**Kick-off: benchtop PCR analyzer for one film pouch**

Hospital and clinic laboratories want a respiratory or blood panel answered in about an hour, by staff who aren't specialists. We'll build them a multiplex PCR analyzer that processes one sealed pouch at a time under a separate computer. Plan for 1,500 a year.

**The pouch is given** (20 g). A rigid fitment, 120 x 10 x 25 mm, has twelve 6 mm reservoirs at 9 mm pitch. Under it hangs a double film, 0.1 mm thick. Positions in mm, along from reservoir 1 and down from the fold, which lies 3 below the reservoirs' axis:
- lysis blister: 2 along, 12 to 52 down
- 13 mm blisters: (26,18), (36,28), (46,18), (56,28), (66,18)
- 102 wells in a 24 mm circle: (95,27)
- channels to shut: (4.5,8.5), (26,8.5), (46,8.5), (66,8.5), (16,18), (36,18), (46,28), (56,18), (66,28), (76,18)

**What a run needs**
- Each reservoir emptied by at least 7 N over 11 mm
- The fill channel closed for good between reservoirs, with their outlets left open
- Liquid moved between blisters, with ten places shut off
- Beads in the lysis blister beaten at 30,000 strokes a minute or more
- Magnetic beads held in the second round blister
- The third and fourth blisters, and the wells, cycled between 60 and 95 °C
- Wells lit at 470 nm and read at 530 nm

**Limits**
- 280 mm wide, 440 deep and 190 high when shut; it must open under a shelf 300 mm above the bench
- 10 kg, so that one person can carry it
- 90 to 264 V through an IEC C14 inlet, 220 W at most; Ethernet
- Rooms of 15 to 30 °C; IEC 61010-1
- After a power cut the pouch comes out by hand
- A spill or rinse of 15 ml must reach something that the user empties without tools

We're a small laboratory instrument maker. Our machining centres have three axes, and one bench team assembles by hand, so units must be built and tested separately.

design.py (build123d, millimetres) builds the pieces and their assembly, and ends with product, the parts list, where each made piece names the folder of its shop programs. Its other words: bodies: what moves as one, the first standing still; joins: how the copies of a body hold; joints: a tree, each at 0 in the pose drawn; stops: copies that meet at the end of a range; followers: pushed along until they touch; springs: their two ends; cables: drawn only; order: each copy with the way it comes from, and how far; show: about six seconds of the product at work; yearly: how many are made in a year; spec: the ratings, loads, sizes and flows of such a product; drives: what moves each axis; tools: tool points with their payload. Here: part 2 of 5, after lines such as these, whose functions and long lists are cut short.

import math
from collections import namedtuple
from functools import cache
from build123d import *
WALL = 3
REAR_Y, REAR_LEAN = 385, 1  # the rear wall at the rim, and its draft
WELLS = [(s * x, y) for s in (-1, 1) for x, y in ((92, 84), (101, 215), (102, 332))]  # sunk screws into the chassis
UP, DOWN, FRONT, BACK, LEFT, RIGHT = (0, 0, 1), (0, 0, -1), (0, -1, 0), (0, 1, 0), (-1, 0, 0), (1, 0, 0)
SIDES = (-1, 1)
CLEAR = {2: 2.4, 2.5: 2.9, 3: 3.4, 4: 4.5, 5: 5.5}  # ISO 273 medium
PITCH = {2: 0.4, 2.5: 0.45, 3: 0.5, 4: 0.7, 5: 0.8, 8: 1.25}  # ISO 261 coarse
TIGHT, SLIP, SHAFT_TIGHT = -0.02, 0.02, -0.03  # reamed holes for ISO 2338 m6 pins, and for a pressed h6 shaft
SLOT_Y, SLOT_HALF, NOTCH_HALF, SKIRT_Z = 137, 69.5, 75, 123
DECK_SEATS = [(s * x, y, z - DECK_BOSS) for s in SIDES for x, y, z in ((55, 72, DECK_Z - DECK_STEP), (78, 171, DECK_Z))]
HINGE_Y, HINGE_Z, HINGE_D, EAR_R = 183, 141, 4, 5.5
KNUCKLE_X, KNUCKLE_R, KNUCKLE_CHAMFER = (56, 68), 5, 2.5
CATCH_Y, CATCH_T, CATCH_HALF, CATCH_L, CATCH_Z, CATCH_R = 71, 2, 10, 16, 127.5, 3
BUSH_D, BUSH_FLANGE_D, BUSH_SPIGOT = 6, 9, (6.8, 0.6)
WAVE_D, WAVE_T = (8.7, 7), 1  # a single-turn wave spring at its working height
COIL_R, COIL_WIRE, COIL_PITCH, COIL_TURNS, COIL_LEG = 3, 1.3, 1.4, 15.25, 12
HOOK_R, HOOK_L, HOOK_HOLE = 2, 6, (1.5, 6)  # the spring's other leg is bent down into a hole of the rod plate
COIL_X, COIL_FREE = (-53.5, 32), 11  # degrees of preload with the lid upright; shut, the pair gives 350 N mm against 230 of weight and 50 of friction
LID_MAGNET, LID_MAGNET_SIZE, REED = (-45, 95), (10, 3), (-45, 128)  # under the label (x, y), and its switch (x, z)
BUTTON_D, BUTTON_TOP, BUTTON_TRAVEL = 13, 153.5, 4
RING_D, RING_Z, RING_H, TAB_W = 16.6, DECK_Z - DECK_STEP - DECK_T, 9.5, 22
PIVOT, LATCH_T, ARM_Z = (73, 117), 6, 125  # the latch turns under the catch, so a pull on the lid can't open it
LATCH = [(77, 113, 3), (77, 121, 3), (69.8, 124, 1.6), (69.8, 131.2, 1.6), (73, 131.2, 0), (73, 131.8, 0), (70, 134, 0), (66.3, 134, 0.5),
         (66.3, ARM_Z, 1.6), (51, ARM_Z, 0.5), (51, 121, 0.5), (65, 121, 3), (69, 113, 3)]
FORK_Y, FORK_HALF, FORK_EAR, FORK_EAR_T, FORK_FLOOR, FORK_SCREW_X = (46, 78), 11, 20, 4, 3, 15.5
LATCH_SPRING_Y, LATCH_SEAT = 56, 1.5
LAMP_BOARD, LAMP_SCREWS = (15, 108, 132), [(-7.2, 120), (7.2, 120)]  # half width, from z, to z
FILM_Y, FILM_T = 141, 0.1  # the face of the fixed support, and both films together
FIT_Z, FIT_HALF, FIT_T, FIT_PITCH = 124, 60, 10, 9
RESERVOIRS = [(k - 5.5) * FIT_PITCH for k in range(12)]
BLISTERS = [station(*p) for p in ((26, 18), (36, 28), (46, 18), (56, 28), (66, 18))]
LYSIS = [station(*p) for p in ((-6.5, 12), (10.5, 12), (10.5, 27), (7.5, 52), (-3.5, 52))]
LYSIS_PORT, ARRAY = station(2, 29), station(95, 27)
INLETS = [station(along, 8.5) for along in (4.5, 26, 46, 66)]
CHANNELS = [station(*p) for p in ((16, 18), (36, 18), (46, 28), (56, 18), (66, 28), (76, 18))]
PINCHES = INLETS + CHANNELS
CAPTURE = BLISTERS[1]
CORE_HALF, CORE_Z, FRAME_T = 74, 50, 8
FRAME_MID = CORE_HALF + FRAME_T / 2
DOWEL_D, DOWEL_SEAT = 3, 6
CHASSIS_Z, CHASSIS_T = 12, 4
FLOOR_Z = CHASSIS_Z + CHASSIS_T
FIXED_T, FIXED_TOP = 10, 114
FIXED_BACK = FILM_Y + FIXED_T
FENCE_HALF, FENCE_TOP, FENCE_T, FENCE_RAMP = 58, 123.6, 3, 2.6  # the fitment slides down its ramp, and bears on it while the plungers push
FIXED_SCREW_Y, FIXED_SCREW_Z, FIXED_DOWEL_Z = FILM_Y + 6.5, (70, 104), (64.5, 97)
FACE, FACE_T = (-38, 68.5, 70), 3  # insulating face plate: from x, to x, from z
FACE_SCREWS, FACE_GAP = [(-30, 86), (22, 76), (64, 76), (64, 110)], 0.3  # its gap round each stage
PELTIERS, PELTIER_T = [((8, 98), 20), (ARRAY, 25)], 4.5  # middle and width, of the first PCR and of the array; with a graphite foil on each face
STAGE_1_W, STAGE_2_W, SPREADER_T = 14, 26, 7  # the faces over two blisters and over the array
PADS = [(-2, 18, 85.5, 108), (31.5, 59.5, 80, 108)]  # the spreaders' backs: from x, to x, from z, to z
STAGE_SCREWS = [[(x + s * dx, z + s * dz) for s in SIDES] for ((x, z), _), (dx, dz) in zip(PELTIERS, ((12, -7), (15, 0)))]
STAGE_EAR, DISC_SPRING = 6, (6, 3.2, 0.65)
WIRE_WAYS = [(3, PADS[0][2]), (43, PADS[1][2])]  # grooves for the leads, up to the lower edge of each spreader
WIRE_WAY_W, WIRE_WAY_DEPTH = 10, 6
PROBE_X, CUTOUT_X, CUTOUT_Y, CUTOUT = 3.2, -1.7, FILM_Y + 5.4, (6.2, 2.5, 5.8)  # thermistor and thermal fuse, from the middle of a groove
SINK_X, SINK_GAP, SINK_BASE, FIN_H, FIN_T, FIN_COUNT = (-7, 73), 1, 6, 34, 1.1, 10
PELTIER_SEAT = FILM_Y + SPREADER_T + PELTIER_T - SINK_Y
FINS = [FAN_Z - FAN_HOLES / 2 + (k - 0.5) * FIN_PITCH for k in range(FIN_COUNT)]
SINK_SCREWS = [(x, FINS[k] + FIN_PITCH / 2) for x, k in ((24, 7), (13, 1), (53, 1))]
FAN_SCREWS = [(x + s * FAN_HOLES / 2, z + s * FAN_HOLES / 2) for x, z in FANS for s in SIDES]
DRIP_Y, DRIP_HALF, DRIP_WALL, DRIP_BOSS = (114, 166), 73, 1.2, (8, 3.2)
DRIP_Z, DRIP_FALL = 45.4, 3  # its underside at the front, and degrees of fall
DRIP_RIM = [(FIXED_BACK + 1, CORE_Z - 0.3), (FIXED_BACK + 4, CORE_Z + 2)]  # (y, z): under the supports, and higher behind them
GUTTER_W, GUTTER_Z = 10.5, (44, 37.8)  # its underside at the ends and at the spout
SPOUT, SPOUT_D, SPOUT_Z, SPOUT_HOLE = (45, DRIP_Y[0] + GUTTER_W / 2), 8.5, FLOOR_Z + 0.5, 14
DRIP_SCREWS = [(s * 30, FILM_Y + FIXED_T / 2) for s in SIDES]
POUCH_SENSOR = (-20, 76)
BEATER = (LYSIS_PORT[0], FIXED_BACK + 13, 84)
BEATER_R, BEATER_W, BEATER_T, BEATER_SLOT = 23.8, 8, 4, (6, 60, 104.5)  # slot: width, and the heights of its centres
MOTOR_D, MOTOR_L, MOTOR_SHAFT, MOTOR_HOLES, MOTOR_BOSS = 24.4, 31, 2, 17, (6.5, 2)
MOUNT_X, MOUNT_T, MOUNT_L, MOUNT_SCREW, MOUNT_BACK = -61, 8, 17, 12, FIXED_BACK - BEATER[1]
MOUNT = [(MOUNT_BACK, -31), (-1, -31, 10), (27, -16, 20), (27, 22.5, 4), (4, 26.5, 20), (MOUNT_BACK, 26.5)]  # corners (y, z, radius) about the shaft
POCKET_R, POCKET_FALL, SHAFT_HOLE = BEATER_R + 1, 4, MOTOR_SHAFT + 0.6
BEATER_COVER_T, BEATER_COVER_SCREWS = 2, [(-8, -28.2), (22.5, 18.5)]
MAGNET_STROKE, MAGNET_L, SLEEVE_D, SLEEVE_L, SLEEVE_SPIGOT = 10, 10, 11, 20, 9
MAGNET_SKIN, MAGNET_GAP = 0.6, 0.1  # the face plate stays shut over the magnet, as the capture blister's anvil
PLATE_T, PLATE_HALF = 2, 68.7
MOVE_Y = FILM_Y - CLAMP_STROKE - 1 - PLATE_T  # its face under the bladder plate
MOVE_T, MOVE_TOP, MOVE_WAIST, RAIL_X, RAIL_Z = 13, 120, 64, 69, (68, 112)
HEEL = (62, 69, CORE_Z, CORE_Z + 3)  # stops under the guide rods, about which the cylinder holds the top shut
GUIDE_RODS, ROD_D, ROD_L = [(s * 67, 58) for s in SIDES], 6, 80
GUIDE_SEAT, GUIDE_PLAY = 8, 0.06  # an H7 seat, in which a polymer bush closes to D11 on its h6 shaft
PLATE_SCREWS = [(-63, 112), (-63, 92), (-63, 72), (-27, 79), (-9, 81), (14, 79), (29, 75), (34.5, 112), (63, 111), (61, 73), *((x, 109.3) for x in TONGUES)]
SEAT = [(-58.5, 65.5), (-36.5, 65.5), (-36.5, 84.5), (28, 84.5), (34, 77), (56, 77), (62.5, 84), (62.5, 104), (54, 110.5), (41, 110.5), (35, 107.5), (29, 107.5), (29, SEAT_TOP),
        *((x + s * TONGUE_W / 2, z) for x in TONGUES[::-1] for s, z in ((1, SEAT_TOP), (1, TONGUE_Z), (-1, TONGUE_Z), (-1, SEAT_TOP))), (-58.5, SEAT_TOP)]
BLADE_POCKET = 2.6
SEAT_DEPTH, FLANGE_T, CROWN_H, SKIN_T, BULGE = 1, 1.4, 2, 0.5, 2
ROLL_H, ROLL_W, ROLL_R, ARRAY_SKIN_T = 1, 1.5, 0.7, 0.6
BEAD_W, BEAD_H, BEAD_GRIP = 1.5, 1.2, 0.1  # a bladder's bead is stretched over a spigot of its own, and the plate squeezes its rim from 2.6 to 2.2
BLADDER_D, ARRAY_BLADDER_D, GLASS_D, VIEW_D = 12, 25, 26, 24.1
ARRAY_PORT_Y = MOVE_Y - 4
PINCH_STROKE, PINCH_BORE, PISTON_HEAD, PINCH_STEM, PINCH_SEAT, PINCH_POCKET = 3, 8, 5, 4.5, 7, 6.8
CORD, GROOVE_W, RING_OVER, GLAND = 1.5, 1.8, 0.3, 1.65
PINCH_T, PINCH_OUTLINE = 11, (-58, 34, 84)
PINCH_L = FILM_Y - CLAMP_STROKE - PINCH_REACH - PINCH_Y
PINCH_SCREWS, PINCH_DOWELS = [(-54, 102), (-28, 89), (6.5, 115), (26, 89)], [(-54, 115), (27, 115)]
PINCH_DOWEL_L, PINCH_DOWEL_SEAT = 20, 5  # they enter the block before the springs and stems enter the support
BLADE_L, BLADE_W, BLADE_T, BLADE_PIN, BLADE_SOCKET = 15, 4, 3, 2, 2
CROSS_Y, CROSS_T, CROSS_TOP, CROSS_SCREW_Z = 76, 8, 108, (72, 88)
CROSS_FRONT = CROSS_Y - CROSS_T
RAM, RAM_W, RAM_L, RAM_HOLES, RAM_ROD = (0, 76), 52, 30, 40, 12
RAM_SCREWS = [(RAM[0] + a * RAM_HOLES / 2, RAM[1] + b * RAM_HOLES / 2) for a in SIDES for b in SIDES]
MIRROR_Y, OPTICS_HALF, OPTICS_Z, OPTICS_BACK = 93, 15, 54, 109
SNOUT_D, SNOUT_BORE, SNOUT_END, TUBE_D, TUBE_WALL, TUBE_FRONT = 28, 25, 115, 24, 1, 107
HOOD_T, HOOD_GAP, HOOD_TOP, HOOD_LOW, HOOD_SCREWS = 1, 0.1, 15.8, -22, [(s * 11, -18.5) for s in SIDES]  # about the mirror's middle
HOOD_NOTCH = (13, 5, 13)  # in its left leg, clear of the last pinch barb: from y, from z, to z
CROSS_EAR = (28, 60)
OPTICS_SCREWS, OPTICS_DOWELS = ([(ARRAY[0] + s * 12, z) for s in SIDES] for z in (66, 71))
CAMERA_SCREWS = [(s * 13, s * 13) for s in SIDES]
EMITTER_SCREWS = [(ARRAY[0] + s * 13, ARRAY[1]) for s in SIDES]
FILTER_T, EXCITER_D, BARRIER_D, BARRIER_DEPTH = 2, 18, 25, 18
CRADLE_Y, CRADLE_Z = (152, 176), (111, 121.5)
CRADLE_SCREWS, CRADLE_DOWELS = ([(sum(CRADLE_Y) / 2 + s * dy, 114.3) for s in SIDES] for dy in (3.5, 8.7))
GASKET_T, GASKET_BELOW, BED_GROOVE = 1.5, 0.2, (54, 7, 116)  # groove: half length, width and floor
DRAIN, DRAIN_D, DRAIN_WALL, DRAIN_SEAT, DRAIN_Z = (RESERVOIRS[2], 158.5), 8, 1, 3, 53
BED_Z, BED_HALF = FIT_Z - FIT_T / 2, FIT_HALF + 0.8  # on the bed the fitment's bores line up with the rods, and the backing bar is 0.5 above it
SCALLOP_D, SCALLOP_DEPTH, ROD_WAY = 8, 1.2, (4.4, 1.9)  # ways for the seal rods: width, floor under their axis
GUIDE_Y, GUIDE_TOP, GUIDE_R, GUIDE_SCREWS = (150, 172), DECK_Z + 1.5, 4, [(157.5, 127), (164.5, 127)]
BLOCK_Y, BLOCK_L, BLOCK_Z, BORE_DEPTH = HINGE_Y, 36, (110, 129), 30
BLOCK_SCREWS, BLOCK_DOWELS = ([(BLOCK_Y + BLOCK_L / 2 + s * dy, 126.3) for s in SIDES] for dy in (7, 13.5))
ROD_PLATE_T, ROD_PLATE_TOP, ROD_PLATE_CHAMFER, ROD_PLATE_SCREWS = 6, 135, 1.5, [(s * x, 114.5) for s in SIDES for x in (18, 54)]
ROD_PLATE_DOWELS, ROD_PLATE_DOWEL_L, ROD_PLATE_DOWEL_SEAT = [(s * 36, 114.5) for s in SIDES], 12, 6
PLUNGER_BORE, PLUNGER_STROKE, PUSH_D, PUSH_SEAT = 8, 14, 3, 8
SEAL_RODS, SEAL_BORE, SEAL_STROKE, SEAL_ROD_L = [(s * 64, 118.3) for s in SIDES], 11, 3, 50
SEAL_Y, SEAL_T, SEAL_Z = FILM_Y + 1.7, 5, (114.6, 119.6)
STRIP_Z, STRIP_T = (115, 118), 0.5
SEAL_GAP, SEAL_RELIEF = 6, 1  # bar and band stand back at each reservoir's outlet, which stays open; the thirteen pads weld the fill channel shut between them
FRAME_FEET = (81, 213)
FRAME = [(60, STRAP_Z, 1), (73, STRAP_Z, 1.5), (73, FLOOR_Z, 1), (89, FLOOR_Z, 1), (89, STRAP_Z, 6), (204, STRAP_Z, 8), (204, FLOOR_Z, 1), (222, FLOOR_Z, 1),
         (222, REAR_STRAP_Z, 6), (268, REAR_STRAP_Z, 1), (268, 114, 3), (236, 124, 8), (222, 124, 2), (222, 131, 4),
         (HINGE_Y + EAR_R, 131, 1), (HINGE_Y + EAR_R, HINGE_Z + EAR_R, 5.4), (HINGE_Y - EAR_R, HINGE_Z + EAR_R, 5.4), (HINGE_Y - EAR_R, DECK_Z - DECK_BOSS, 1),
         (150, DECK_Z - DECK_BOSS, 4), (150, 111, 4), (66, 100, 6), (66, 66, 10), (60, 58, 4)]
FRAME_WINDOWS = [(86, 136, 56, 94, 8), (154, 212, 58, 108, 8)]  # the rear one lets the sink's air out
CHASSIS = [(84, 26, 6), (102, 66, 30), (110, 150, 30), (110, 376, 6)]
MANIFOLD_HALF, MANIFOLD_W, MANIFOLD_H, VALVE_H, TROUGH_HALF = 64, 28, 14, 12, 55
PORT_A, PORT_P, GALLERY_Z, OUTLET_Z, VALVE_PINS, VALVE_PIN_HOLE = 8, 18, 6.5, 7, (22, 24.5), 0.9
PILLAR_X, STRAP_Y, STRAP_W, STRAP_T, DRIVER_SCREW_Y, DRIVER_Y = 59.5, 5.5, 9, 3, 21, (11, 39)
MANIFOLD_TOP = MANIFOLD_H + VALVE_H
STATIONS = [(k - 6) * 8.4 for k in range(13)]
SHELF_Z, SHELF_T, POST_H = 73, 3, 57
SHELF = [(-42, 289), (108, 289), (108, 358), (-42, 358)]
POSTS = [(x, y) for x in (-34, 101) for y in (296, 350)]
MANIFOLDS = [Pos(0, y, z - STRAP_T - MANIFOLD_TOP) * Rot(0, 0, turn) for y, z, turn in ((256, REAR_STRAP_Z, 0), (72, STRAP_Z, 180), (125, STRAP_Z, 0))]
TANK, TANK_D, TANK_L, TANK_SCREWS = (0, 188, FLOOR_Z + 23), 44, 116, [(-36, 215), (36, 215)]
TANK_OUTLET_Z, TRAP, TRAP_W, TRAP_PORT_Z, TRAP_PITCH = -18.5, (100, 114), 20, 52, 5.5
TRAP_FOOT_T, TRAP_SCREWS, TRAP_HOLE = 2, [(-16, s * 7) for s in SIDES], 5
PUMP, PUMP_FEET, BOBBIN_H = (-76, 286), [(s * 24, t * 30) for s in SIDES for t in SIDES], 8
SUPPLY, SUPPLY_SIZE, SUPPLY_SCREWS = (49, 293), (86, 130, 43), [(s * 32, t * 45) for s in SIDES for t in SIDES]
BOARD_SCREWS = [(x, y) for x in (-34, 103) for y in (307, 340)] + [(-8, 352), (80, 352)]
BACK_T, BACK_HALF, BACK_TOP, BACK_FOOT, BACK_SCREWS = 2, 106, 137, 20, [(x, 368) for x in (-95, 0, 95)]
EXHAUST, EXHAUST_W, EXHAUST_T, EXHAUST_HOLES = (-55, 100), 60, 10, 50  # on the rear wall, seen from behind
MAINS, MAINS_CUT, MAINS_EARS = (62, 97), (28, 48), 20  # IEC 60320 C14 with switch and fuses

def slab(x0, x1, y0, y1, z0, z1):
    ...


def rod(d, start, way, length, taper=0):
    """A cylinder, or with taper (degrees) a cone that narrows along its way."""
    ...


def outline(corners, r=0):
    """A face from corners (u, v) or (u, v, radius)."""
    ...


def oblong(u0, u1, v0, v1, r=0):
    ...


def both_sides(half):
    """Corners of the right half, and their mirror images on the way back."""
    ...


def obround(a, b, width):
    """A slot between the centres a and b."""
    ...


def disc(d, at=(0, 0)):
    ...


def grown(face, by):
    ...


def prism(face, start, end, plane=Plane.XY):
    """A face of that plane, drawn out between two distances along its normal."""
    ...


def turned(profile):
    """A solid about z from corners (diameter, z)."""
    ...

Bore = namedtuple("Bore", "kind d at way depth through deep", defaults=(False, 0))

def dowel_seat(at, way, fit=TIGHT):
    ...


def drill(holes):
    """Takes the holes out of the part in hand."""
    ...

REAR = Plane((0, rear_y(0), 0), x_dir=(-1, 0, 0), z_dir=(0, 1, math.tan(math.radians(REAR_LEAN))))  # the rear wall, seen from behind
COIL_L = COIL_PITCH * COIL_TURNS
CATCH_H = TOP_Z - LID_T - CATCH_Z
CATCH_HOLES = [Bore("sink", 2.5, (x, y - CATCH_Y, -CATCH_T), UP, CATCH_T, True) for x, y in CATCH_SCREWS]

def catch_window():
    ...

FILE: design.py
def make_catch(holes=CATCH_HOLES):
    t = CATCH_T
    with BuildPart() as catch:
        add(prism(outline([(CATCH_L, 0), (0, 0, 2 * t), (0, -CATCH_H), (t, -CATCH_H), (t, -t, t), (CATCH_L, -t)]), -CATCH_HALF, CATCH_HALF, Plane.YZ))
        fillet(catch.edges().filter_by(Axis.Z).group_by(Axis.Y)[-1], CATCH_R)
        add(prism(catch_window(), 1, -t - 1, Plane.XZ), mode=Mode.SUBTRACT)
        drill(holes)
    return catch.part


BUSH_FLANGE, BUSH_BORE = CORE_HALF - KNUCKLE_X[1] - WAVE_T, HINGE_D + 0.2
BUSH = [(BUSH_FLANGE_D, 0), (BUSH_FLANGE_D, BUSH_FLANGE), (BUSH_D + 0.06, BUSH_FLANGE), (BUSH_D + 0.06, BUSH_FLANGE + FRAME_T - 0.4), (BUSH_D - 0.4, BUSH_FLANGE + FRAME_T)]


def make_hinge_bush():
    """Its flange keeps it in the frame, and its spigot centres the wave spring."""
    d, length = BUSH_SPIGOT
    with BuildPart() as bush:
        add(turned([(BUSH_BORE, -length), (d, -length), (d, 0), *BUSH, (BUSH_BORE, BUSH[-1][1])]))
    return bush.part


HOOK_Y = -ROD_PLATE_T / 2  # from the hinge
HOOK_TIP = (0, HOOK_Y, -COIL_R - HOOK_R - HOOK_L)


def make_lid_spring():
    """The coil lies along x; its hook comes up from the rod plate and bends back under the hinge rod."""
    start, wire = Vector(0, 0, -COIL_R), COIL_WIRE - 0.04
    hook = Wire.make_polygon([HOOK_TIP, (0, HOOK_Y, -COIL_R), (0, 0.1, -COIL_R)], close=False)
    hook = hook.fillet_2d(HOOK_R, [hook.vertices().sort_by_distance((0, HOOK_Y, -COIL_R))[0]])
    with BuildPart() as spring:
        coil = Edge.make_helix(COIL_PITCH, COIL_L, COIL_R).moved(Plane((0, 0, 0), x_dir=start, z_dir=RIGHT).location)
        add(Solid.sweep(Face(Wire.make_circle(COIL_WIRE / 2, Plane(start, z_dir=coil % 0))), coil, is_frenet=True))
        add([Solid.sweep(Face(Wire.make_circle(wire / 2, Plane(HOOK_TIP))), hook), rod(wire, (COIL_L, COIL_R, -0.1), UP, COIL_LEG + 0.1)])
    return spring.part


# ---------------------------------------------------------------- latch
BUTTON = [(0, 0), (4.4, 0), (5, 0.3), (5, CATCH_Z + BUTTON_TRAVEL - ARM_Z), (BUTTON_D + 2.2, CATCH_Z + BUTTON_TRAVEL - ARM_Z), (BUTTON_D + 2.2, RING_Z - ARM_Z),
          (BUTTON_D, RING_Z - ARM_Z), (BUTTON_D, BUTTON_TOP - ARM_Z - 0.8), (BUTTON_D - 1.6, BUTTON_TOP - ARM_Z), (0, BUTTON_TOP - ARM_Z)]


def make_button():
    with BuildPart() as button:
        add(turned(BUTTON))
    return button.part


RING_BORE = BUTTON_D + 0.2
RING = [(RING_D - 0.1, 0), (RING_D - 0.1, RING_H - 0.5), (RING_D - 1.1, RING_H)]


def make_light_ring():
    with BuildPart() as ring:
        add(turned([(RING_BORE, 0), *RING, (RING_BORE, RING_H)]))
    return ring.part


LATCH_HOLES = [Bore("ream", PUSH_D + 0.05, (0, 0, LATCH_T), DOWN, LATCH_T, True)]


def make_latch(holes=LATCH_HOLES):
    with BuildPart() as latch:
        extrude(outline([(y - PIVOT[0], z - PIVOT[1], r) for y, z, r in LATCH]), LATCH_T)
        drill(holes)
    return latch.part


FORK_H = CATCH_Z - CROSS_TOP
FORK_HOLES = [*(Bore("drill", CLEAR[3], (s * FORK_SCREW_X, CROSS_Y - CROSS_T / 2, FORK_EAR_T), DOWN, FORK_EAR_T, True) for s in SIDES),
              Bore("flat", 5.5, (0, LATCH_SPRING_Y, FORK_FLOOR), DOWN, LATCH_SEAT),
              Bore("ream", PUSH_D + TIGHT, (FORK_HALF, PIVOT[0], PIVOT[1] - CROSS_TOP), LEFT, 2 * FORK_HALF, True),
              *(Bore("tap", 2.5, (x, FORK_Y[0], z - CROSS_TOP), BACK, 5.5) for x, z in LAMP_SCREWS)]


def make_latch_fork(holes=FORK_HOLES):
    half = LATCH_T / 2 + 0.2
    with BuildPart() as fork:
        extrude(outline(both_sides([(FORK_HALF, FORK_Y[0], 0), (FORK_HALF, CROSS_FRONT - 1, 3.5), (FORK_EAR, CROSS_FRONT - 1, 2), (FORK_EAR, FORK_Y[1], 2)])), FORK_EAR_T)
        add(slab(-FORK_HALF, FORK_HALF, *FORK_Y, 0, FORK_H))
        add(prism(oblong(-half, half, FORK_Y[0] + 2, FORK_Y[1] + 5, 2.6), FORK_FLOOR, FORK_H), mode=Mode.SUBTRACT)
        drill(holes)
    return fork.part


# ---------------------------------------------------------------- fixed support, with z toward the pouch
RECESS = FIXED_T - FACE_T
FIXED_HOLES = [*(Bore("tap", 3, (*p, RECESS), DOWN, RECESS, True) for p in FACE_SCREWS),
               *(Bore("sink", 3, (*p, RECESS), DOWN, RECESS, True) for p in SINK_SCREWS),
               *(Bore("sink", 3, (MOUNT_X + MOUNT_T / 2, BEATER[2] + s * MOUNT_SCREW, FIXED_T), DOWN, FIXED_T, True) for s in SIDES),
               Bore("ream", SLEEVE_SPIGOT, (*CAPTURE, RECESS), DOWN, RECESS, True),
               Bore("tap", 5, (*POUCH_SENSOR, RECESS), DOWN, RECESS, True),
               *(Bore("ream", ROD_D + SLIP, (*p, FIXED_T), DOWN, FIXED_T, True) for p in GUIDE_RODS),
               *(Bore("tap", 3, (s * CORE_HALF, z, FIXED_BACK - FIXED_SCREW_Y), (-s, 0, 0), 7) for s in SIDES for z in FIXED_SCREW_Z),
               *(dowel_seat((s * CORE_HALF, z, FIXED_BACK - FIXED_SCREW_Y), (-s, 0, 0)) for s in SIDES for z in FIXED_DOWEL_Z),
               *(Bore("tap", 3, (x, CORE_Z, FIXED_BACK - y), BACK, 7) for x, y in DRIP_SCREWS)]


def square(at, width, r=0):
    return oblong(at[0] - width / 2, at[0] + width / 2, at[1] - width / 2, at[1] + width / 2, r)


def stage_1(grow=0):
    """Over two blisters, and waisted so that the two pinch pistons beside it land on the face plate alone."""
    a, b, left, right = (Vector(*p) for p in (BLISTERS[2], BLISTERS[3], CHANNELS[2], CHANNELS[3]))
    r, along = STAGE_1_W / 2 + grow, (b - a).normalized()
    meet = lambda blister, tip: blister + (tip - blister).normalized() * r
    waist = lambda tip: tip + ((a + b) / 2 - tip).normalized() * ((tip - a).length - r)
    arcs = [(meet(a, right), a - along * r, meet(a, left)), (meet(a, left), waist(left), meet(b, left)),
            (meet(b, left), b + along * r, meet(b, right)), (meet(b, right), waist(right), meet(a, right))]
    return Face(Wire([Edge.make_three_point_arc(*arc) for arc in arcs]))


def pad_outlines(k, grow=0):
    """The back of a spreader, and the ears for its screws."""
    (x, _), _ = PELTIERS[k]
    ears = [obround((x, p[1]), p, STAGE_EAR + 2 * grow) for p in STAGE_SCREWS[k][1 - k:]]  # the first stage's left screw goes into its face's back
    return [grown(oblong(*PADS[k], 1.6), grow), *ears]


def face_outline(grow, top):
    x0, x1, z0 = FACE
    return outline([(x0 - grow, z0 - grow, 3.5 + grow), (x1 + grow, z0 - grow, 3.5 + grow), (x1 + grow, top), (x0 - grow, top)])


def make_fixed_support(holes=FIXED_HOLES, ramped=True):
    width, low, high = BEATER_SLOT
    ramp = outline([(0, FENCE_TOP - FENCE_RAMP), (FENCE_RAMP, FENCE_TOP), (0, FENCE_TOP)])
    with BuildPart() as support:
        extrude(oblong(-CORE_HALF, CORE_HALF, CORE_Z, FIXED_TOP), FIXED_T)
        extrude(outline(both_sides([(FENCE_HALF + 6, FIXED_TOP - 1), (FENCE_HALF + 6, FIXED_TOP), (FENCE_HALF, FIXED_TOP, 5.5), (FENCE_HALF, FENCE_TOP, 2)])), FENCE_T)
        if ramped:
            add(prism(ramp, -CORE_HALF, CORE_HALF, Plane((0, 0, 0), x_dir=UP, z_dir=LEFT)), mode=Mode.SUBTRACT)
        add(prism(face_outline(0.1, FIXED_TOP + 5), RECESS, FIXED_T), mode=Mode.SUBTRACT)
        windows = [obround(BLISTERS[2], BLISTERS[3], STAGE_1_W + 2), *pad_outlines(0, 1), *pad_outlines(1, 1), obround((BEATER[0], low), (BEATER[0], high), width)]
        add([prism(w, 0, FIXED_T) for w in windows], mode=Mode.SUBTRACT)
        add([slab(x - WIRE_WAY_W / 2, x + WIRE_WAY_W / 2, CORE_Z, z + 3, 0, WIRE_WAY_DEPTH) for x, z in WIRE_WAYS], mode=Mode.SUBTRACT)
        drill(holes)
    return support.part


FACE_HOLES = [*(Bore("sink", 3, (*p, FACE_T), DOWN, FACE_T, True) for p in FACE_SCREWS),
              Bore("flat", 7, (*CAPTURE, 0), UP, FACE_T - MAGNET_SKIN), Bore("drill", 5.5, (*POUCH_SENSOR, FACE_T), DOWN, FACE_T, True)]


def make_face_plate(holes=FACE_HOLES):
    with BuildPart() as plate:
        extrude(face_outline(0, FIXED_TOP), FACE_T)
        add([prism(w, 0, FACE_T) for w in (stage_1(FACE_GAP), square(ARRAY, STAGE_2_W + 2 * FACE_GAP, 2.5 + FACE_GAP))], mode=Mode.SUBTRACT)
        drill(holes)
    return plate.part


PAD_T = SPREADER_T - FACE_T - 0.2  # clear of the face plate: each stage is clamped to the sink
SPREADER_HOLES = [[Bore("drill", 1.6, (x + PROBE_X, z, PAD_T / 2), BACK, 5), *(Bore("tap", 3, (*p, 0), UP, PAD_T, True) for p in screws[1 - k:])]
                  for k, ((x, z), screws) in enumerate(zip(WIRE_WAYS, STAGE_SCREWS))]
SPREADER_HOLES[0].append(Bore("tap", 3, (*STAGE_SCREWS[0][0], 0), UP, 4.3, deep=5.3))


def spreader(k, face, holes):
    with BuildPart() as block:
        extrude(pad_outlines(k), PAD_T, dir=UP)
        extrude(face, SPREADER_T, dir=UP)
        drill(holes)
    return block.part


def make_first_spreader(holes=SPREADER_HOLES[0]):
    return spreader(0, stage_1(), holes)


def make_array_spreader(holes=SPREADER_HOLES[1]):
    return spreader(1, square(ARRAY, STAGE_2_W, 2.5), holes)


def sink_profile():
    """Corners (y, z), from the face toward the support."""
    top = SINK_BASE + FIN_H
    comb = [p for z in FINS for p in ((SINK_BASE, z - FIN_T / 2), (top, z - FIN_T / 2), (top, z + FIN_T / 2), (SINK_BASE, z + FIN_T / 2))]
    return [(0, comb[0][1]), *comb[1:-1], (0, comb[-1][1])]


SINK_HOLES = [*(Bore("tap", 3, (x, 0, z), BACK, SINK_BASE, True) for x, z in SINK_SCREWS + FAN_SCREWS),
              *(h for screws in STAGE_SCREWS for x, z in screws for h in (Bore("drill", CLEAR[3], (x, 0, z), BACK, SINK_BASE, True),
                                                                          Bore("flat", DISC_SPRING[0] + 0.5, (x, SINK_BASE + FIN_H, z), FRONT, FIN_H)))]


def make_heat_sink(holes=SINK_HOLES):
    with BuildPart() as sink:
        add(prism(outline(sink_profile()), *SINK_X, Plane.YZ))
        add([prism(square(at, width + 1, 1.6), 0, -PELTIER_SEAT, Plane.XZ) for at, width in PELTIERS], mode=Mode.SUBTRACT)
        drill(holes)
    return sink.part


DRIP_HOLES = [Bore("sink", 3, (*p, CORE_Z - DRIP_BOSS[1]), UP, DRIP_BOSS[1]) for p in DRIP_SCREWS]


def drip_hull(inset):
    """Floor, gutter and spout, or the room that lies an inset inside them."""
    (front, back), top, (ends, low) = DRIP_Y, DRIP_RIM[1][1], GUTTER_Z
    floor = [(y, DRIP_Z + inset + (y - front) * math.tan(math.radians(DRIP_FALL))) for y in (front - 1, back + 1)]
    vee = [(-DRIP_HALF - 1, ends + inset), (SPOUT[0], low + inset), (DRIP_HALF + 1, ends + inset)]
    parts = []
    for end, (*line, last), plane in ((back, floor, Plane.YZ), (front + GUTTER_W, vee, Plane.XZ)):
        with BuildPart() as part:
            extrude(grown(oblong(-DRIP_HALF, DRIP_HALF, front, end, 3), -inset).moved(Pos(0, 0, top)), low - top, taper=1)
            add(prism(outline([*line, last, (last[0], top), (line[0][0], top)]), -200, 200, plane), mode=Mode.INTERSECT)
        parts.append(part.part)
    return [*parts, rod(SPOUT_D - 2 * inset, (*SPOUT, ends), DOWN, ends - SPOUT_Z, 0.5)]


def over_drip_rim():
    (_, low), (_, high) = DRIP_RIM
    return prism(outline([(0, low), *DRIP_RIM, (300, high), (300, 150), (0, 150)]), -200, 200, Plane.YZ)


def make_drip_tray():
    """Its rim clears both supports; two bosses carry the screws up through it."""
    with BuildPart() as tray:
        add(drip_hull(0))
        add([*drip_hull(DRIP_WALL), over_drip_rim()], mode=Mode.SUBTRACT)
        add([rod(DRIP_BOSS[0], hole.at, UP, DRIP_BOSS[1], 1) for hole in DRIP_HOLES])
        drill(DRIP_HOLES)
    return tray.part


MOUNT_HOLES = [Bore("ream", MOTOR_BOSS[0], (0, 0, 0), UP, MOTOR_BOSS[1] + 1), Bore("drill", SHAFT_HOLE, (0, 0, MOUNT_T), DOWN, MOUNT_T, True),
               *(Bore("sink", 3, (0, s * MOTOR_HOLES / 2, MOUNT_T), DOWN, MOUNT_T, True) for s in SIDES),
               *(Bore("tap", 2.5, (*p, MOUNT_L), DOWN, 6) for p in BEATER_COVER_SCREWS),
               *(Bore("tap", 3, (MOUNT_BACK, s * MOUNT_SCREW, MOUNT_T / 2), RIGHT, 7) for s in SIDES)]


def beater_pocket():
    """Round behind the shaft, and open to the support's back."""
    mouth, fall = MOUNT_BACK - 1, math.radians(POCKET_FALL)
    low = (POCKET_R * math.sin(fall), -POCKET_R * math.cos(fall))
    corners = [(0, POCKET_R), (mouth, POCKET_R), (mouth, low[1] - (low[0] - mouth) * math.tan(fall)), low]
    return Face(Wire([*Wire.make_polygon(corners, close=False).edges(), Edge.make_three_point_arc(low, (POCKET_R, 0), corners[0])]))


def make_motor_mount(holes=MOUNT_HOLES):
    with BuildPart() as mount:
        extrude(outline(MOUNT), MOUNT_L)
        add(prism(beater_pocket(), MOUNT_T, MOUNT_L), mode=Mode.SUBTRACT)
        drill(holes)
    return mount.part


def make_beater_cover():
    with BuildPart() as cover:
        extrude(outline(MOUNT), BEATER_COVER_T)
        drill(plain(2.5, BEATER_COVER_SCREWS, BEATER_COVER_T))
    return cover.part


BEATER_HOLES = [Bore("ream", MOTOR_SHAFT, (0, 0, BEATER_T), DOWN, BEATER_T, True), Bore("tap", 2, (BEATER_W / 2, 0, BEATER_T / 2), LEFT, BEATER_W / 2 - 0.1, deep=BEATER_W / 2 + 0.55)]


def beater_outline():
    return obround((0, BEATER_W / 2 - BEATER_R), (0, BEATER_R - BEATER_W / 2), BEATER_W)


def make_beater_bar(holes=BEATER_HOLES):
    with BuildPart() as bar:
        extrude(beater_outline(), BEATER_T)
        drill(holes)
    return bar.part


SLEEVE = [(SLEEVE_D, -SLEEVE_L), (SLEEVE_D, 0), (SLEEVE_SPIGOT + 0.05, 0), (SLEEVE_SPIGOT + 0.05, RECESS - 1.2), (SLEEVE_SPIGOT - 0.4, RECESS - 0.5)]
SLEEVE_THREAD = 9


def make_magnet_sleeve():
    with BuildPart() as sleeve:
        add(turned([(0, -SLEEVE_L), *SLEEVE, (0, SLEEVE[-1][1])]))
        add([rod(8 - PITCH[8], (0, 0, -SLEEVE_L), UP, 40), rod(8, (0, 0, -SLEEVE_L), UP, SLEEVE_THREAD)], mode=Mode.SUBTRACT)
    return sleeve.part


# ---------------------------------------------------------------- movable support, with z away from the pouch
BLADDER_PORTS = [LYSIS_PORT, *BLISTERS]
GLASS_SEAT = MOVE_T - 3.5
RAM_SEAT = 6
MOVE_HOLES = [*(h for p in PINCHES for h in (Bore("flat", PINCH_POCKET, (*p, MOVE_T), DOWN, PINCH_SEAT), Bore("ream", PINCH_STEM, (*p, MOVE_T - PINCH_SEAT), DOWN, MOVE_T - PINCH_SEAT, True))),
              *(Bore("tap", 3, (*p, MOVE_T), DOWN, 5, deep=MOVE_T) for p in BLADDER_PORTS),
              *(Bore("tap", 3, (*p, MOVE_T), DOWN, 6.5) for p in PINCH_SCREWS),
              *(Bore("ream", 3 + TIGHT, (*p, MOVE_T), DOWN, PINCH_DOWEL_SEAT + 1) for p in PINCH_DOWELS),
              *(Bore("ream", GUIDE_SEAT, (*p, MOVE_T), DOWN, MOVE_T, True) for p in GUIDE_RODS),
              Bore("drill", CLEAR[5], (*RAM, MOVE_T), DOWN, MOVE_T, True), Bore("flat", 9.5, (*RAM, 0), UP, RAM_SEAT),
              *(Bore("tap", 2.5, (*p, 0), UP, 7) for p in PLATE_SCREWS),
              Bore("tap", 3, (ARRAY[0], MOVE_WAIST, MOVE_Y - ARRAY_PORT_Y), BACK, 5, deep=ARRAY[1] - MOVE_WAIST - 11)]


def blade_outline(at, grow=0):
    half = (BLADE_L - BLADE_W) / 2
    return obround((at[0] - half, at[1]), (at[0] + half, at[1]), BLADE_W + 2 * grow)


LYSIS_SHAPE = [(x - LYSIS_PORT[0], z - LYSIS_PORT[1]) for x, z in LYSIS]


def lysis_outline(grow):
    return grown(outline(LYSIS_SHAPE, 3.5), grow - 0.5)


def blister_outline(grow):
    return disc(BLADDER_D + 2 * grow)


def array_outline(grow):
    return disc(ARRAY_BLADDER_D + 2 * grow)


FLANGES = {lysis_outline: 1.5, blister_outline: 1, array_outline: 3}  # the width of each bladder's rim round its crown


def make_movable_support(holes=MOVE_HOLES):
    half = CORE_HALF - 0.5
    with BuildPart() as support:
        extrude(outline(both_sides([(57, MOVE_WAIST, 5.5), (57, CORE_Z, 4), (half, CORE_Z, 4), (half, MOVE_TOP, 4)])), MOVE_T)
        # rails and heels meet the fixed support and set the pouch's gap
        add([slab(*sorted((s * x0, s * x1)), z0, z1, -PLATE_T - 1, 0) for s in SIDES for x0, x1, z0, z1 in ((RAIL_X, half, *RAIL_Z), HEEL)])
        add(prism(outline(SEAT, 2.1), 0, SEAT_DEPTH + BEAD_H), mode=Mode.SUBTRACT)
        for shape, places in ((lysis_outline, [LYSIS_PORT]), (blister_outline, BLISTERS), (array_outline, [ARRAY])):
            add([prism(shape(FLANGES[shape] - BEAD_W + BEAD_GRIP).moved(Pos(*p)), SEAT_DEPTH, SEAT_DEPTH + BEAD_H) for p in places])
        add([prism(blade_outline(p, 0.3), 0, BLADE_POCKET) for p in INLETS], mode=Mode.SUBTRACT)
        add([prism(disc(GLASS_D + 0.2, ARRAY), 0, GLASS_SEAT), prism(disc(VIEW_D, ARRAY), 0, MOVE_T)], mode=Mode.SUBTRACT)
        drill(holes)
    return support.part


PLATE_HOLES = [Bore("sink", 2.5, (*p, 0), UP, PLATE_T, True) for p in PLATE_SCREWS]


def make_bladder_plate(holes=PLATE_HOLES):
    windows = [*(disc(BLADDER_D + 0.4, p) for p in BLISTERS), lysis_outline(0.2).moved(Pos(*LYSIS_PORT)), disc(ARRAY_BLADDER_D + 0.4, ARRAY),
               *(disc(PINCH_STEM + 0.4, p) for p in CHANNELS), *(blade_outline(p, 0.3) for p in INLETS)]
    with BuildPart() as plate:
        extrude(oblong(-PLATE_HALF, PLATE_HALF, MOVE_WAIST, MOVE_TOP, 3), PLATE_T)
        add([prism(w, 0, PLATE_T) for w in windows], mode=Mode.SUBTRACT)
        drill(holes)
    return plate.part


def crown(shape, inset, roll):
    """A bladder's outside from its seat down."""
    with BuildPart() as body:
        extrude(shape(-inset), CROWN_H + roll - inset, dir=DOWN)
        if roll:
            lip = shape(inset * math.tan(math.pi / 8) - ROLL_W).moved(Pos(0, 0, inset - CROWN_H - roll))
            extrude(lip, roll, dir=UP, taper=45, mode=Mode.SUBTRACT)
        fillet(body.faces().sort_by(Axis.Z)[0].edges(), ROLL_R - inset)
    return body.part


def bladder(shape, roll=ROLL_H, skin=SKIN_T):
    """A hat of silicone with its crown toward -z and a bead behind its rim: shape(grow) is the crown's outline."""
    flange = FLANGES[shape]
    with BuildPart() as hat:
        add(crown(shape, 0, roll))
        extrude(shape(flange), FLANGE_T, dir=DOWN)
        add(crown(shape, skin, roll), mode=Mode.SUBTRACT)
        extrude(shape(flange), BEAD_H, dir=UP)
        extrude(shape(flange - BEAD_W), BEAD_H, dir=UP, mode=Mode.SUBTRACT)
    return hat.part


def make_blister_bladder():
    return bladder(blister_outline)


def make_lysis_bladder():
    return bladder(lysis_outline)


def make_array_bladder():
    """Flat, since the camera looks through it."""
    return bladder(array_outline, 0, ARRAY_SKIN_T)


PINCH_DEPTH = PISTON_HEAD + PINCH_STROKE
PINCH_HOLES = [*(h for p in PINCHES for h in (Bore("cylinder", PINCH_BORE, (*p, 0), UP, PINCH_DEPTH), Bore("tap", 3, (*p, PINCH_T), DOWN, PINCH_T - PINCH_DEPTH, True))),
               *(Bore("drill", 5, (*p, 0), UP, PINCH_T, True) for p in BLADDER_PORTS),
               *(Bore("drill", CLEAR[3], (*p, 0), UP, PINCH_T, True) for p in PINCH_SCREWS),
               *(Bore("ream", 3 + SLIP, (*p, 0), UP, PINCH_T, True) for p in PINCH_DOWELS)]


def make_pinch_block(holes=PINCH_HOLES):
    x0, x1, z0 = PINCH_OUTLINE
    with BuildPart() as block:
        extrude(oblong(x0, x1, z0, MOVE_TOP, 3), PINCH_T)
        add(prism(disc(SNOUT_D + 1, ARRAY), 0, PINCH_T), mode=Mode.SUBTRACT)  # clear of the optics
        drill(holes)
    return block.part


RING_AT = (PISTON_HEAD + GROOVE_W - CORD) / 2  # from a piston's back, against the groove's front wall


def piston_head(bore):
    """The head of an air piston from its back, with the groove for a floating O-ring."""
    d, groove, z = bore - 0.1, bore - 2 * GLAND, (PISTON_HEAD - GROOVE_W) / 2
    return [(d - 1.2, 0), (d, 0.6), (d, z), (groove, z), (groove, PISTON_HEAD - z), (d, PISTON_HEAD - z), (d, PISTON_HEAD)]


PINCH_PISTON = [*piston_head(PINCH_BORE), (PINCH_STEM - 0.06, PISTON_HEAD), (PINCH_STEM - 0.06, PINCH_L - 0.5), (PINCH_STEM - 1.06, PINCH_L)]
INLET_PISTON = [*PINCH_PISTON[:-2], (PINCH_STEM - 0.06, PINCH_L - BLADE_T), (BLADE_PIN - 0.1, PINCH_L - BLADE_T),
                (BLADE_PIN - 0.1, PINCH_L - BLADE_T + BLADE_SOCKET - 0.4), (BLADE_PIN - 0.5, PINCH_L - BLADE_T + BLADE_SOCKET - 0.2)]
PLUNGER_PISTON = [*piston_head(PLUNGER_BORE), (5.5, PISTON_HEAD), (5.5, BORE_DEPTH - PLUNGER_STROKE)]
SEAL_PISTON = [*piston_head(SEAL_BORE), (7, PISTON_HEAD), (7, BORE_DEPTH - SEAL_STROKE)]


def piston(profile, seat=0):
    with BuildPart() as part:
        add(turned([(0, 0), *profile, (0, profile[-1][1])]))
        if seat:
            add(rod(PUSH_D + TIGHT, (0, 0, profile[-1][1]), DOWN, seat), mode=Mode.SUBTRACT)
    return part.part


def make_pinch_piston():
    return piston(PINCH_PISTON)


def make_inlet_piston():
    return piston(INLET_PISTON)


def make_plunger_piston():
    return piston(PLUNGER_PISTON, PUSH_SEAT + 1)


def make_seal_piston():
    return piston(SEAL_PISTON, PUSH_SEAT + 1)

def make_inlet_blade():
    with BuildPart() as blade:
        extrude(blade_outline((0, 0)), BLADE_T)
        chamfer(blade.faces().sort_by(Axis.Z)[-1].edges(), 1)
        add(rod(BLADE_PIN, (0, 0, 0), UP, BLADE_SOCKET), mode=Mode.SUBTRACT)
    return blade.part


# Coil springs: wire, outer diameter, active coils, free length, fitted length.
# At home they push with 4.3 N (pinch), 4.1 N (plunger) and 7.4 N (seal), five times the drag of a vented ring.
SPRINGS = {"pinch": (0.55, 6.4, 7, 17.5, PINCH_STROKE + PINCH_SEAT), "plunger": (0.55, 7, 12.5, 42, BORE_DEPTH - PISTON_HEAD),
           "seal": (0.8, 9, 14, 41, BORE_DEPTH - PISTON_HEAD), "latch": (0.5, 5, 7, 14, LATCH[10][1] - CROSS_TOP - FORK_FLOOR + LATCH_SEAT)}


def make_spring(kind):
    wire, outer, _, _, fitted = SPRINGS[kind]
    with BuildPart() as spring:
        with BuildSketch():
            Circle(outer / 2)
            Circle(outer / 2 - wire, mode=Mode.SUBTRACT)
        extrude(amount=fitted)
    return spring.part


# ---------------------------------------------------------------- cross plate and optics
CROSS_HOLES = [*(Bore("tap", 4, (*p, CROSS_T), DOWN, CROSS_T, True) for p in RAM_SCREWS),
               Bore("drill", RAM_ROD + 1, (*RAM, CROSS_T), DOWN, CROSS_T, True),
               *(Bore("ream", ROD_D + SHAFT_TIGHT, (*p, CROSS_T), DOWN, CROSS_T, True) for p in GUIDE_RODS),
               *(Bore("drill", CLEAR[3], (*p, CROSS_T), DOWN, CROSS_T, True) for p in OPTICS_SCREWS),
               *(Bore("ream", DOWEL_D + TIGHT, (*p, CROSS_T), DOWN, CROSS_T, True) for p in OPTICS_DOWELS),
               *(Bore("tap", 3, (*p, CROSS_T), DOWN, CROSS_T, True) for p in EMITTER_SCREWS), Bore("tap", 5, (*REED, CROSS_T), DOWN, CROSS_T, True),
               Bore("drill", 15, (*ARRAY, CROSS_T), DOWN, CROSS_T, True), Bore("flat", EXCITER_D + 0.2, (*ARRAY, 0), UP, FILTER_T),
               *(Bore("tap", 3, (s * CORE_HALF, z, CROSS_T / 2), (-s, 0, 0), 7) for s in SIDES for z in CROSS_SCREW_Z),
               *(Bore("tap", 3, (s * FORK_SCREW_X, CROSS_TOP, CROSS_T / 2), FRONT, 6.9, deep=7.9) for s in SIDES),
               *(Bore("tap", 3, (x, z, CROSS_T / 2), FRONT, 7.5) for x, y, z in DECK_SEATS if y < FILM_Y)]


def make_cross_plate(holes=CROSS_HOLES):
    (inner, outer), top = CROSS_EAR, DECK_SEATS[0][2]
    with BuildPart() as plate:
        extrude(outline(both_sides([(CORE_HALF, CORE_Z), (CORE_HALF, CROSS_TOP), (outer, CROSS_TOP, 5.5), (outer, top), (inner, top), (inner, CROSS_TOP, 5.5)])), CROSS_T)
        drill(holes)
    return plate.part


OPTICS_LOW = OPTICS_Z - ARRAY[1]
OPTICS_HOLES = [Bore("flat", SNOUT_BORE, (0, SNOUT_END - MIRROR_Y, 0), FRONT, SNOUT_END - MIRROR_Y + SNOUT_BORE / 2),
                Bore("flat", BARRIER_D + 0.2, (0, 0, OPTICS_LOW), UP, BARRIER_DEPTH), Bore("flat", 22, (0, 0, OPTICS_LOW), UP, -OPTICS_LOW),
                *(Bore("tap", 2, (*p, OPTICS_LOW), UP, 5) for p in CAMERA_SCREWS),
                *(Bore("tap", 3, (x - ARRAY[0], CROSS_Y - MIRROR_Y, z - ARRAY[1]), BACK, 6.5, deep=7.5) for x, z in OPTICS_SCREWS),
                *(dowel_seat((x - ARRAY[0], CROSS_Y - MIRROR_Y, z - ARRAY[1]), BACK, SLIP) for x, z in OPTICS_DOWELS),
                *(Bore("tap", 2.5, (OPTICS_HALF, *p), LEFT, 5) for p in HOOD_SCREWS)]


def make_optics_housing(holes=OPTICS_HOLES):
    """About the point where the axis of view meets the mirror."""
    front, back, top = CROSS_Y - MIRROR_Y, OPTICS_BACK - MIRROR_Y, OPTICS_HALF
    with BuildPart() as housing:
        add(prism(outline([(front, OPTICS_LOW), (back, OPTICS_LOW), (back, top), (top, top), (front, front)]), -OPTICS_HALF, OPTICS_HALF, Plane.YZ))
        add(rod(SNOUT_D, (0, back, 0), BACK, SNOUT_END - OPTICS_BACK))
        drill(holes)
    return housing.part


HOOD_Y = (CROSS_Y - MIRROR_Y + HOOD_GAP, OPTICS_BACK - MIRROR_Y)


def make_mirror_cover():
    def section(out):
        half, top = OPTICS_HALF + HOOD_GAP + out, HOOD_TOP + out
        return outline(both_sides([(half, HOOD_LOW), (half, top, HOOD_T + out)]))
    with BuildPart() as cover:
        add(prism(section(HOOD_T), -HOOD_Y[0], -HOOD_Y[1], Plane.XZ))
        add(prism(section(0), -HOOD_Y[0], -HOOD_Y[1], Plane.XZ), mode=Mode.SUBTRACT)
        add(prism(oblong(HOOD_NOTCH[0], HOOD_Y[1] + 2, *HOOD_NOTCH[1:], 1), -OPTICS_HALF - 2 * HOOD_T, 0, Plane.YZ), mode=Mode.SUBTRACT)
        drill([Bore("drill", CLEAR[2.5], (OPTICS_HALF, *p), RIGHT, 2 * HOOD_T) for p in HOOD_SCREWS])
    return cover.part


TUBE_L = MOVE_Y - GLASS_SEAT - 0.2 - TUBE_FRONT


def make_light_tube():
    with BuildPart() as tube:
        with BuildSketch():
            Circle(TUBE_D / 2)
            Circle(TUBE_D / 2 - TUBE_WALL, mode=Mode.SUBTRACT)
        extrude(amount=TUBE_L)
    return tube.part


# ---------------------------------------------------------------- cradle, plunger block, seal bar and frames
CRADLE_H = CRADLE_Z[1] - CRADLE_Z[0]
DRAIN_AT = (DRAIN[0], DRAIN[1] - CRADLE_Y[0])
CRADLE_HOLES = [*(Bore("tap", 3, (s * CORE_HALF, y - CRADLE_Y[0], z - CRADLE_Z[0]), (-s, 0, 0), 7) for s in SIDES for y, z in CRADLE_SCREWS),
                *(dowel_seat((s * CORE_HALF, y - CRADLE_Y[0], z - CRADLE_Z[0]), (-s, 0, 0)) for s in SIDES for y, z in CRADLE_DOWELS),
                Bore("flat", DRAIN_D + 0.1, (*DRAIN_AT, 0), UP, DRAIN_SEAT),
                Bore("drill", DRAIN_D - 2 * DRAIN_WALL, (*DRAIN_AT, DRAIN_SEAT), UP, BED_GROOVE[2] - CRADLE_Z[0] - DRAIN_SEAT, True)]
SCALLOP_Z, ROD_WAY_Z = BED_Z - SCALLOP_DEPTH + SCALLOP_D / 2 - CRADLE_Z[0], SEAL_RODS[0][1] - ROD_WAY[1] - CRADLE_Z[0]


def make_cradle(holes=CRADLE_HOLES, scalloped=True):
    length, (half, width, floor) = CRADLE_Y[1] - CRADLE_Y[0], BED_GROOVE
    with BuildPart() as cradle:
        extrude(oblong(-CORE_HALF, CORE_HALF, 0, length), CRADLE_H)
        add(slab(-BED_HALF, BED_HALF, 0, length, BED_Z - CRADLE_Z[0], CRADLE_H), mode=Mode.SUBTRACT)
        add([slab(x - ROD_WAY[0] / 2, x + ROD_WAY[0] / 2, 0, length, ROD_WAY_Z, CRADLE_H) for x, _ in SEAL_RODS], mode=Mode.SUBTRACT)
        add(prism(obround((width / 2 - half, DRAIN_AT[1]), (half - width / 2, DRAIN_AT[1]), width), floor - CRADLE_Z[0], CRADLE_H), mode=Mode.SUBTRACT)
        if scalloped:
            add([rod(SCALLOP_D, (x, 0, SCALLOP_Z), BACK, length) for x in RESERVOIRS], mode=Mode.SUBTRACT)
        drill(holes)
    return cradle.part


def gasket_corners():
    """Corners (x, z, radius): it ends just under the bed, and passes below the seal rods."""
    (x, z), half, top = SEAL_RODS[1], CORE_HALF - 0.5, BED_Z - GASKET_BELOW
    way = [(x + s * ROD_WAY[0] / 2, height, 0.8) for s, height in ((1, top), (1, z - ROD_WAY[1]), (-1, z - ROD_WAY[1]), (-1, top))]
    return both_sides([(half, CRADLE_Z[0], 0.8), (half, top, 0.8), *way])


def make_cradle_gasket():
    with BuildPart() as gasket:
        extrude(outline(gasket_corners()), GASKET_T)
    return gasket.part


DRAIN_L = CRADLE_Z[0] + DRAIN_SEAT - DRAIN_Z


def make_drain_tube():
    with BuildPart() as tube:
        with BuildSketch():
            Circle(DRAIN_D / 2)
            Circle(DRAIN_D / 2 - DRAIN_WALL, mode=Mode.SUBTRACT)
        extrude(amount=DRAIN_L)
    return tube.part


GUIDE_L = GUIDE_Y[1] - GUIDE_Y[0]
GUIDE_MID = sum(GUIDE_Y) / 2
GUIDE_SCREW = (GUIDE_SCREWS[1][0] - GUIDE_SCREWS[0][0]) / 2
GUIDE_HOLES = [Bore("tap", 3, (CORE_HALF, GUIDE_SCREWS[0][1], GUIDE_L / 2 + s * GUIDE_SCREW), LEFT, 7) for s in SIDES]


def guide_profile():
    inner, outer, top = FIT_HALF + 0.3, SLOT_HALF - 0.5, GUIDE_TOP
    return outline([(inner, CRADLE_Z[1]), (CORE_HALF, CRADLE_Z[1]), (CORE_HALF, 133), (outer, 133, 3.2), (outer, top, 1), (inner + 3, top, 1), (inner, 131, 5)])


def make_fitment_guide(holes=GUIDE_HOLES, rounded=True):
    """Both ends are rounded, so that one piece serves on both sides; only the front ones need it"""
    side = outline([(0, CRADLE_Z[1]), (GUIDE_L, CRADLE_Z[1]), (GUIDE_L, GUIDE_TOP, GUIDE_R), (0, GUIDE_TOP, GUIDE_R)])
    with BuildPart() as guide:
        extrude(guide_profile(), GUIDE_L)
        if rounded:
            add(prism(side, 0, -CORE_HALF, Plane((0, 0, 0), x_dir=UP, z_dir=LEFT)), mode=Mode.INTERSECT)
        drill(holes)
    return guide.part


CYLINDERS = [*((x, FIT_Z, PLUNGER_BORE) for x in RESERVOIRS), *((*p, SEAL_BORE) for p in SEAL_RODS)]
BLOCK_HOLES = [*(h for x, z, d in CYLINDERS for h in (Bore("cylinder", d, (x, z, BLOCK_L), DOWN, BORE_DEPTH), Bore("tap", 3, (x, z, 0), UP, BLOCK_L - BORE_DEPTH, True))),
               *(Bore("tap", 3, (*p, BLOCK_L), DOWN, 8) for p in ROD_PLATE_SCREWS),
               *(Bore("ream", 3 + TIGHT, (*p, BLOCK_L), DOWN, ROD_PLATE_DOWEL_SEAT + 1) for p in ROD_PLATE_DOWELS),
               *(Bore("tap", 3, (s * CORE_HALF, z, BLOCK_Y + BLOCK_L - y), (-s, 0, 0), 7) for s in SIDES for y, z in BLOCK_SCREWS),
               *(dowel_seat((s * CORE_HALF, z, BLOCK_Y + BLOCK_L - y), (-s, 0, 0)) for s in SIDES for y, z in BLOCK_DOWELS)]


def make_plunger_block(holes=BLOCK_HOLES):
    with BuildPart() as block:
        extrude(oblong(-CORE_HALF, CORE_HALF, *BLOCK_Z), BLOCK_L)
        drill(holes)
    return block.part


ROD_PLATE_HOLES = [*(Bore("ream", PUSH_D + 0.08, (x, z, ROD_PLATE_T), DOWN, ROD_PLATE_T, True) for x, z, _ in CYLINDERS),
                   *(h for p in ROD_PLATE_SCREWS for h in (Bore("flat", 6, (*p, ROD_PLATE_T), DOWN, 3.2), Bore("drill", CLEAR[3], (*p, ROD_PLATE_T - 3.2), DOWN, ROD_PLATE_T - 3.2, True))),
                   *(Bore("ream", 3 + SLIP, (*p, ROD_PLATE_T), DOWN, ROD_PLATE_T, True) for p in ROD_PLATE_DOWELS),
                   *(Bore("drill", HOOK_HOLE[0], (x, ROD_PLATE_TOP, -HOOK_Y), FRONT, HOOK_HOLE[1]) for x in COIL_X)]


def make_rod_plate(holes=ROD_PLATE_HOLES):
    with BuildPart() as plate:
        extrude(oblong(-CORE_HALF + 0.5, CORE_HALF - 0.5, BLOCK_Z[0], ROD_PLATE_TOP), ROD_PLATE_T)
        chamfer(plate.edges().filter_by(Axis.X).group_by(Axis.Y)[-1].sort_by(Axis.Z)[-1], ROD_PLATE_CHAMFER)
        drill(holes)
    return plate.part


SEAL_HOLES = [Bore("ream", PUSH_D + TIGHT, (*p, SEAL_T), DOWN, SEAL_T, True) for p in SEAL_RODS]


def make_seal_bar(holes=SEAL_HOLES, relieved=True):
    x, z = SEAL_RODS[1]
    with BuildPart() as bar:
        extrude(outline(both_sides([(x + 4, SEAL_Z[0], 2), (x + 4, z + 4, 3), (x - 4, z + 4, 1.5), (x - 4, SEAL_Z[1], 1)])), SEAL_T)
        if relieved:
            half = SEAL_GAP / 2 + STRIP_T
            add([slab(x - half, x + half, *SEAL_Z, SEAL_T - SEAL_RELIEF, SEAL_T) for x in RESERVOIRS], mode=Mode.SUBTRACT)
        drill(holes)
    return bar.part


FRAME_SCREWS = [*((CROSS_Y - CROSS_T / 2, z) for z in CROSS_SCREW_Z), *((FIXED_SCREW_Y, z) for z in FIXED_SCREW_Z), *CRADLE_SCREWS, *GUIDE_SCREWS, *BLOCK_SCREWS]
FRAME_DOWELS = [*((FIXED_SCREW_Y, z) for z in FIXED_DOWEL_Z), *CRADLE_DOWELS, *BLOCK_DOWELS]
STRAP_SCREWS = [tuple((m * Pos(0, STRAP_Y, MANIFOLD_TOP + STRAP_T)).position)[1:] for m in MANIFOLDS]
FRAME_HOLES = [*(Bore("drill", CLEAR[3], (*p, FRAME_T), DOWN, FRAME_T, True) for p in FRAME_SCREWS),
               *(Bore("ream", DOWEL_D + SLIP, (*p, FRAME_T), DOWN, FRAME_T, True) for p in FRAME_DOWELS),
               Bore("ream", BUSH_D, (HINGE_Y, HINGE_Z, FRAME_T), DOWN, FRAME_T, True),
               *(Bore("tap", 4, (y, FLOOR_Z, FRAME_T / 2), BACK, 10) for y in FRAME_FEET),
               *(Bore("tap", 3, (*p, FRAME_T / 2), BACK, 6.5) for p in STRAP_SCREWS),
               Bore("tap", 3, (*DECK_SEATS[3][1:], FRAME_T / 2), FRONT, 7.5)]


def make_side_frame(holes=FRAME_HOLES):
    with BuildPart() as frame:
        extrude(outline(FRAME), FRAME_T)
        add([prism(w, 0, FRAME_T) for w in (*(oblong(*w) for w in FRAME_WINDOWS), disc(MOTOR_D + 2.6, BEATER[1:]))], mode=Mode.SUBTRACT)
        drill(holes)
    return frame.part


# ---------------------------------------------------------------- manifolds, chassis and boards
MANIFOLD_HOLES = [*(h for x in STATIONS for h in (Bore("drill", 2, (x, PORT_A, MANIFOLD_H), DOWN, MANIFOLD_H - OUTLET_Z), Bore("drill", 2, (x, PORT_P, MANIFOLD_H), DOWN, MANIFOLD_H - GALLERY_Z - 1),
                                                    Bore("tap", 3, (x, 0, OUTLET_Z), BACK, 4.5, deep=PORT_A + 2))),
                  *(h for s in SIDES for h in (Bore("tap", 3, (s * PILLAR_X, STRAP_Y, MANIFOLD_TOP), DOWN, 8),
                                               Bore("tap", 3, (s * PILLAR_X, DRIVER_SCREW_Y, MANIFOLD_TOP), DOWN, 6),
                                               Bore("tap", 8, (s * MANIFOLD_HALF, PORT_P, GALLERY_Z), (-s, 0, 0), 8, deep=MANIFOLD_HALF + 1)))]


def make_manifold(holes=MANIFOLD_HOLES):
    with BuildPart() as manifold:
        extrude(oblong(-MANIFOLD_HALF, MANIFOLD_HALF, 0, MANIFOLD_W), MANIFOLD_TOP)
        add(slab(-TROUGH_HALF, TROUGH_HALF, 0, MANIFOLD_W, MANIFOLD_H, MANIFOLD_TOP), mode=Mode.SUBTRACT)
        drill(holes)
    return manifold.part


def plain(size, points, thickness, kind="drill"):
    return [Bore(kind, CLEAR[size] if kind == "drill" else size, (*p, thickness), DOWN, thickness, True) for p in points]


STRAP_SINKS = plain(3, [(s * PILLAR_X, 0) for s in SIDES], STRAP_T, "sink")


def make_valve_strap(holes=STRAP_SINKS):
    """It holds the valves down, and the manifold to the frames."""
    with BuildPart() as strap:
        extrude(oblong(-CORE_HALF - FRAME_T, CORE_HALF + FRAME_T, -STRAP_W / 2, STRAP_W / 2, 2), STRAP_T)
        drill([*plain(3, [(s * FRAME_MID, 0) for s in SIDES], STRAP_T), *holes])
    return strap.part


def about(centre, points):
    return [(centre[0] + x, centre[1] + y) for x, y in points]


CORE_SCREWS = [(s * FRAME_MID, y) for s in SIDES for y in FRAME_FEET]
CHASSIS_TAPS = [*plain(3, [*about(PUMP, PUMP_FEET), *BACK_SCREWS, *about(TRAP, TRAP_SCREWS)], CHASSIS_T, "tap"), *plain(4, [*WELLS, *POSTS, *TANK_SCREWS], CHASSIS_T, "tap")]


def make_chassis(holes=CHASSIS_TAPS):
    with BuildPart() as chassis:
        extrude(outline(both_sides(CHASSIS)), CHASSIS_T)
        add([prism(disc(d, at), 0, CHASSIS_T) for d, at in ((SPOUT_HOLE, SPOUT), (TRAP_HOLE, TRAP))], mode=Mode.SUBTRACT)
        drill([*plain(4, CORE_SCREWS, CHASSIS_T), *plain(3, about(SUPPLY, SUPPLY_SCREWS), CHASSIS_T), *holes])
    return chassis.part


SHELF_TAPS = plain(3, BOARD_SCREWS, SHELF_T, "tap")


def make_shelf(holes=SHELF_TAPS):
    with BuildPart() as shelf:
        extrude(outline(SHELF, 4), SHELF_T)
        add(prism(oblong(4, 68, 300, 344, 8), 0, SHELF_T), mode=Mode.SUBTRACT)  # lets the supply's heat up to the fan
        drill([*plain(4, POSTS, SHELF_T), *holes])
    return shelf.part


BACK_FACE = REAR.offset(-WALL)  # the rear panel's outer face
BACK_BEND = 90 + REAR_LEAN
EXHAUST_SCREWS = about(EXHAUST, [(a * EXHAUST_HOLES / 2, b * EXHAUST_HOLES / 2) for a in SIDES for b in SIDES])
MAINS_SCREWS = about(MAINS, [(s * MAINS_EARS, 0) for s in SIDES])
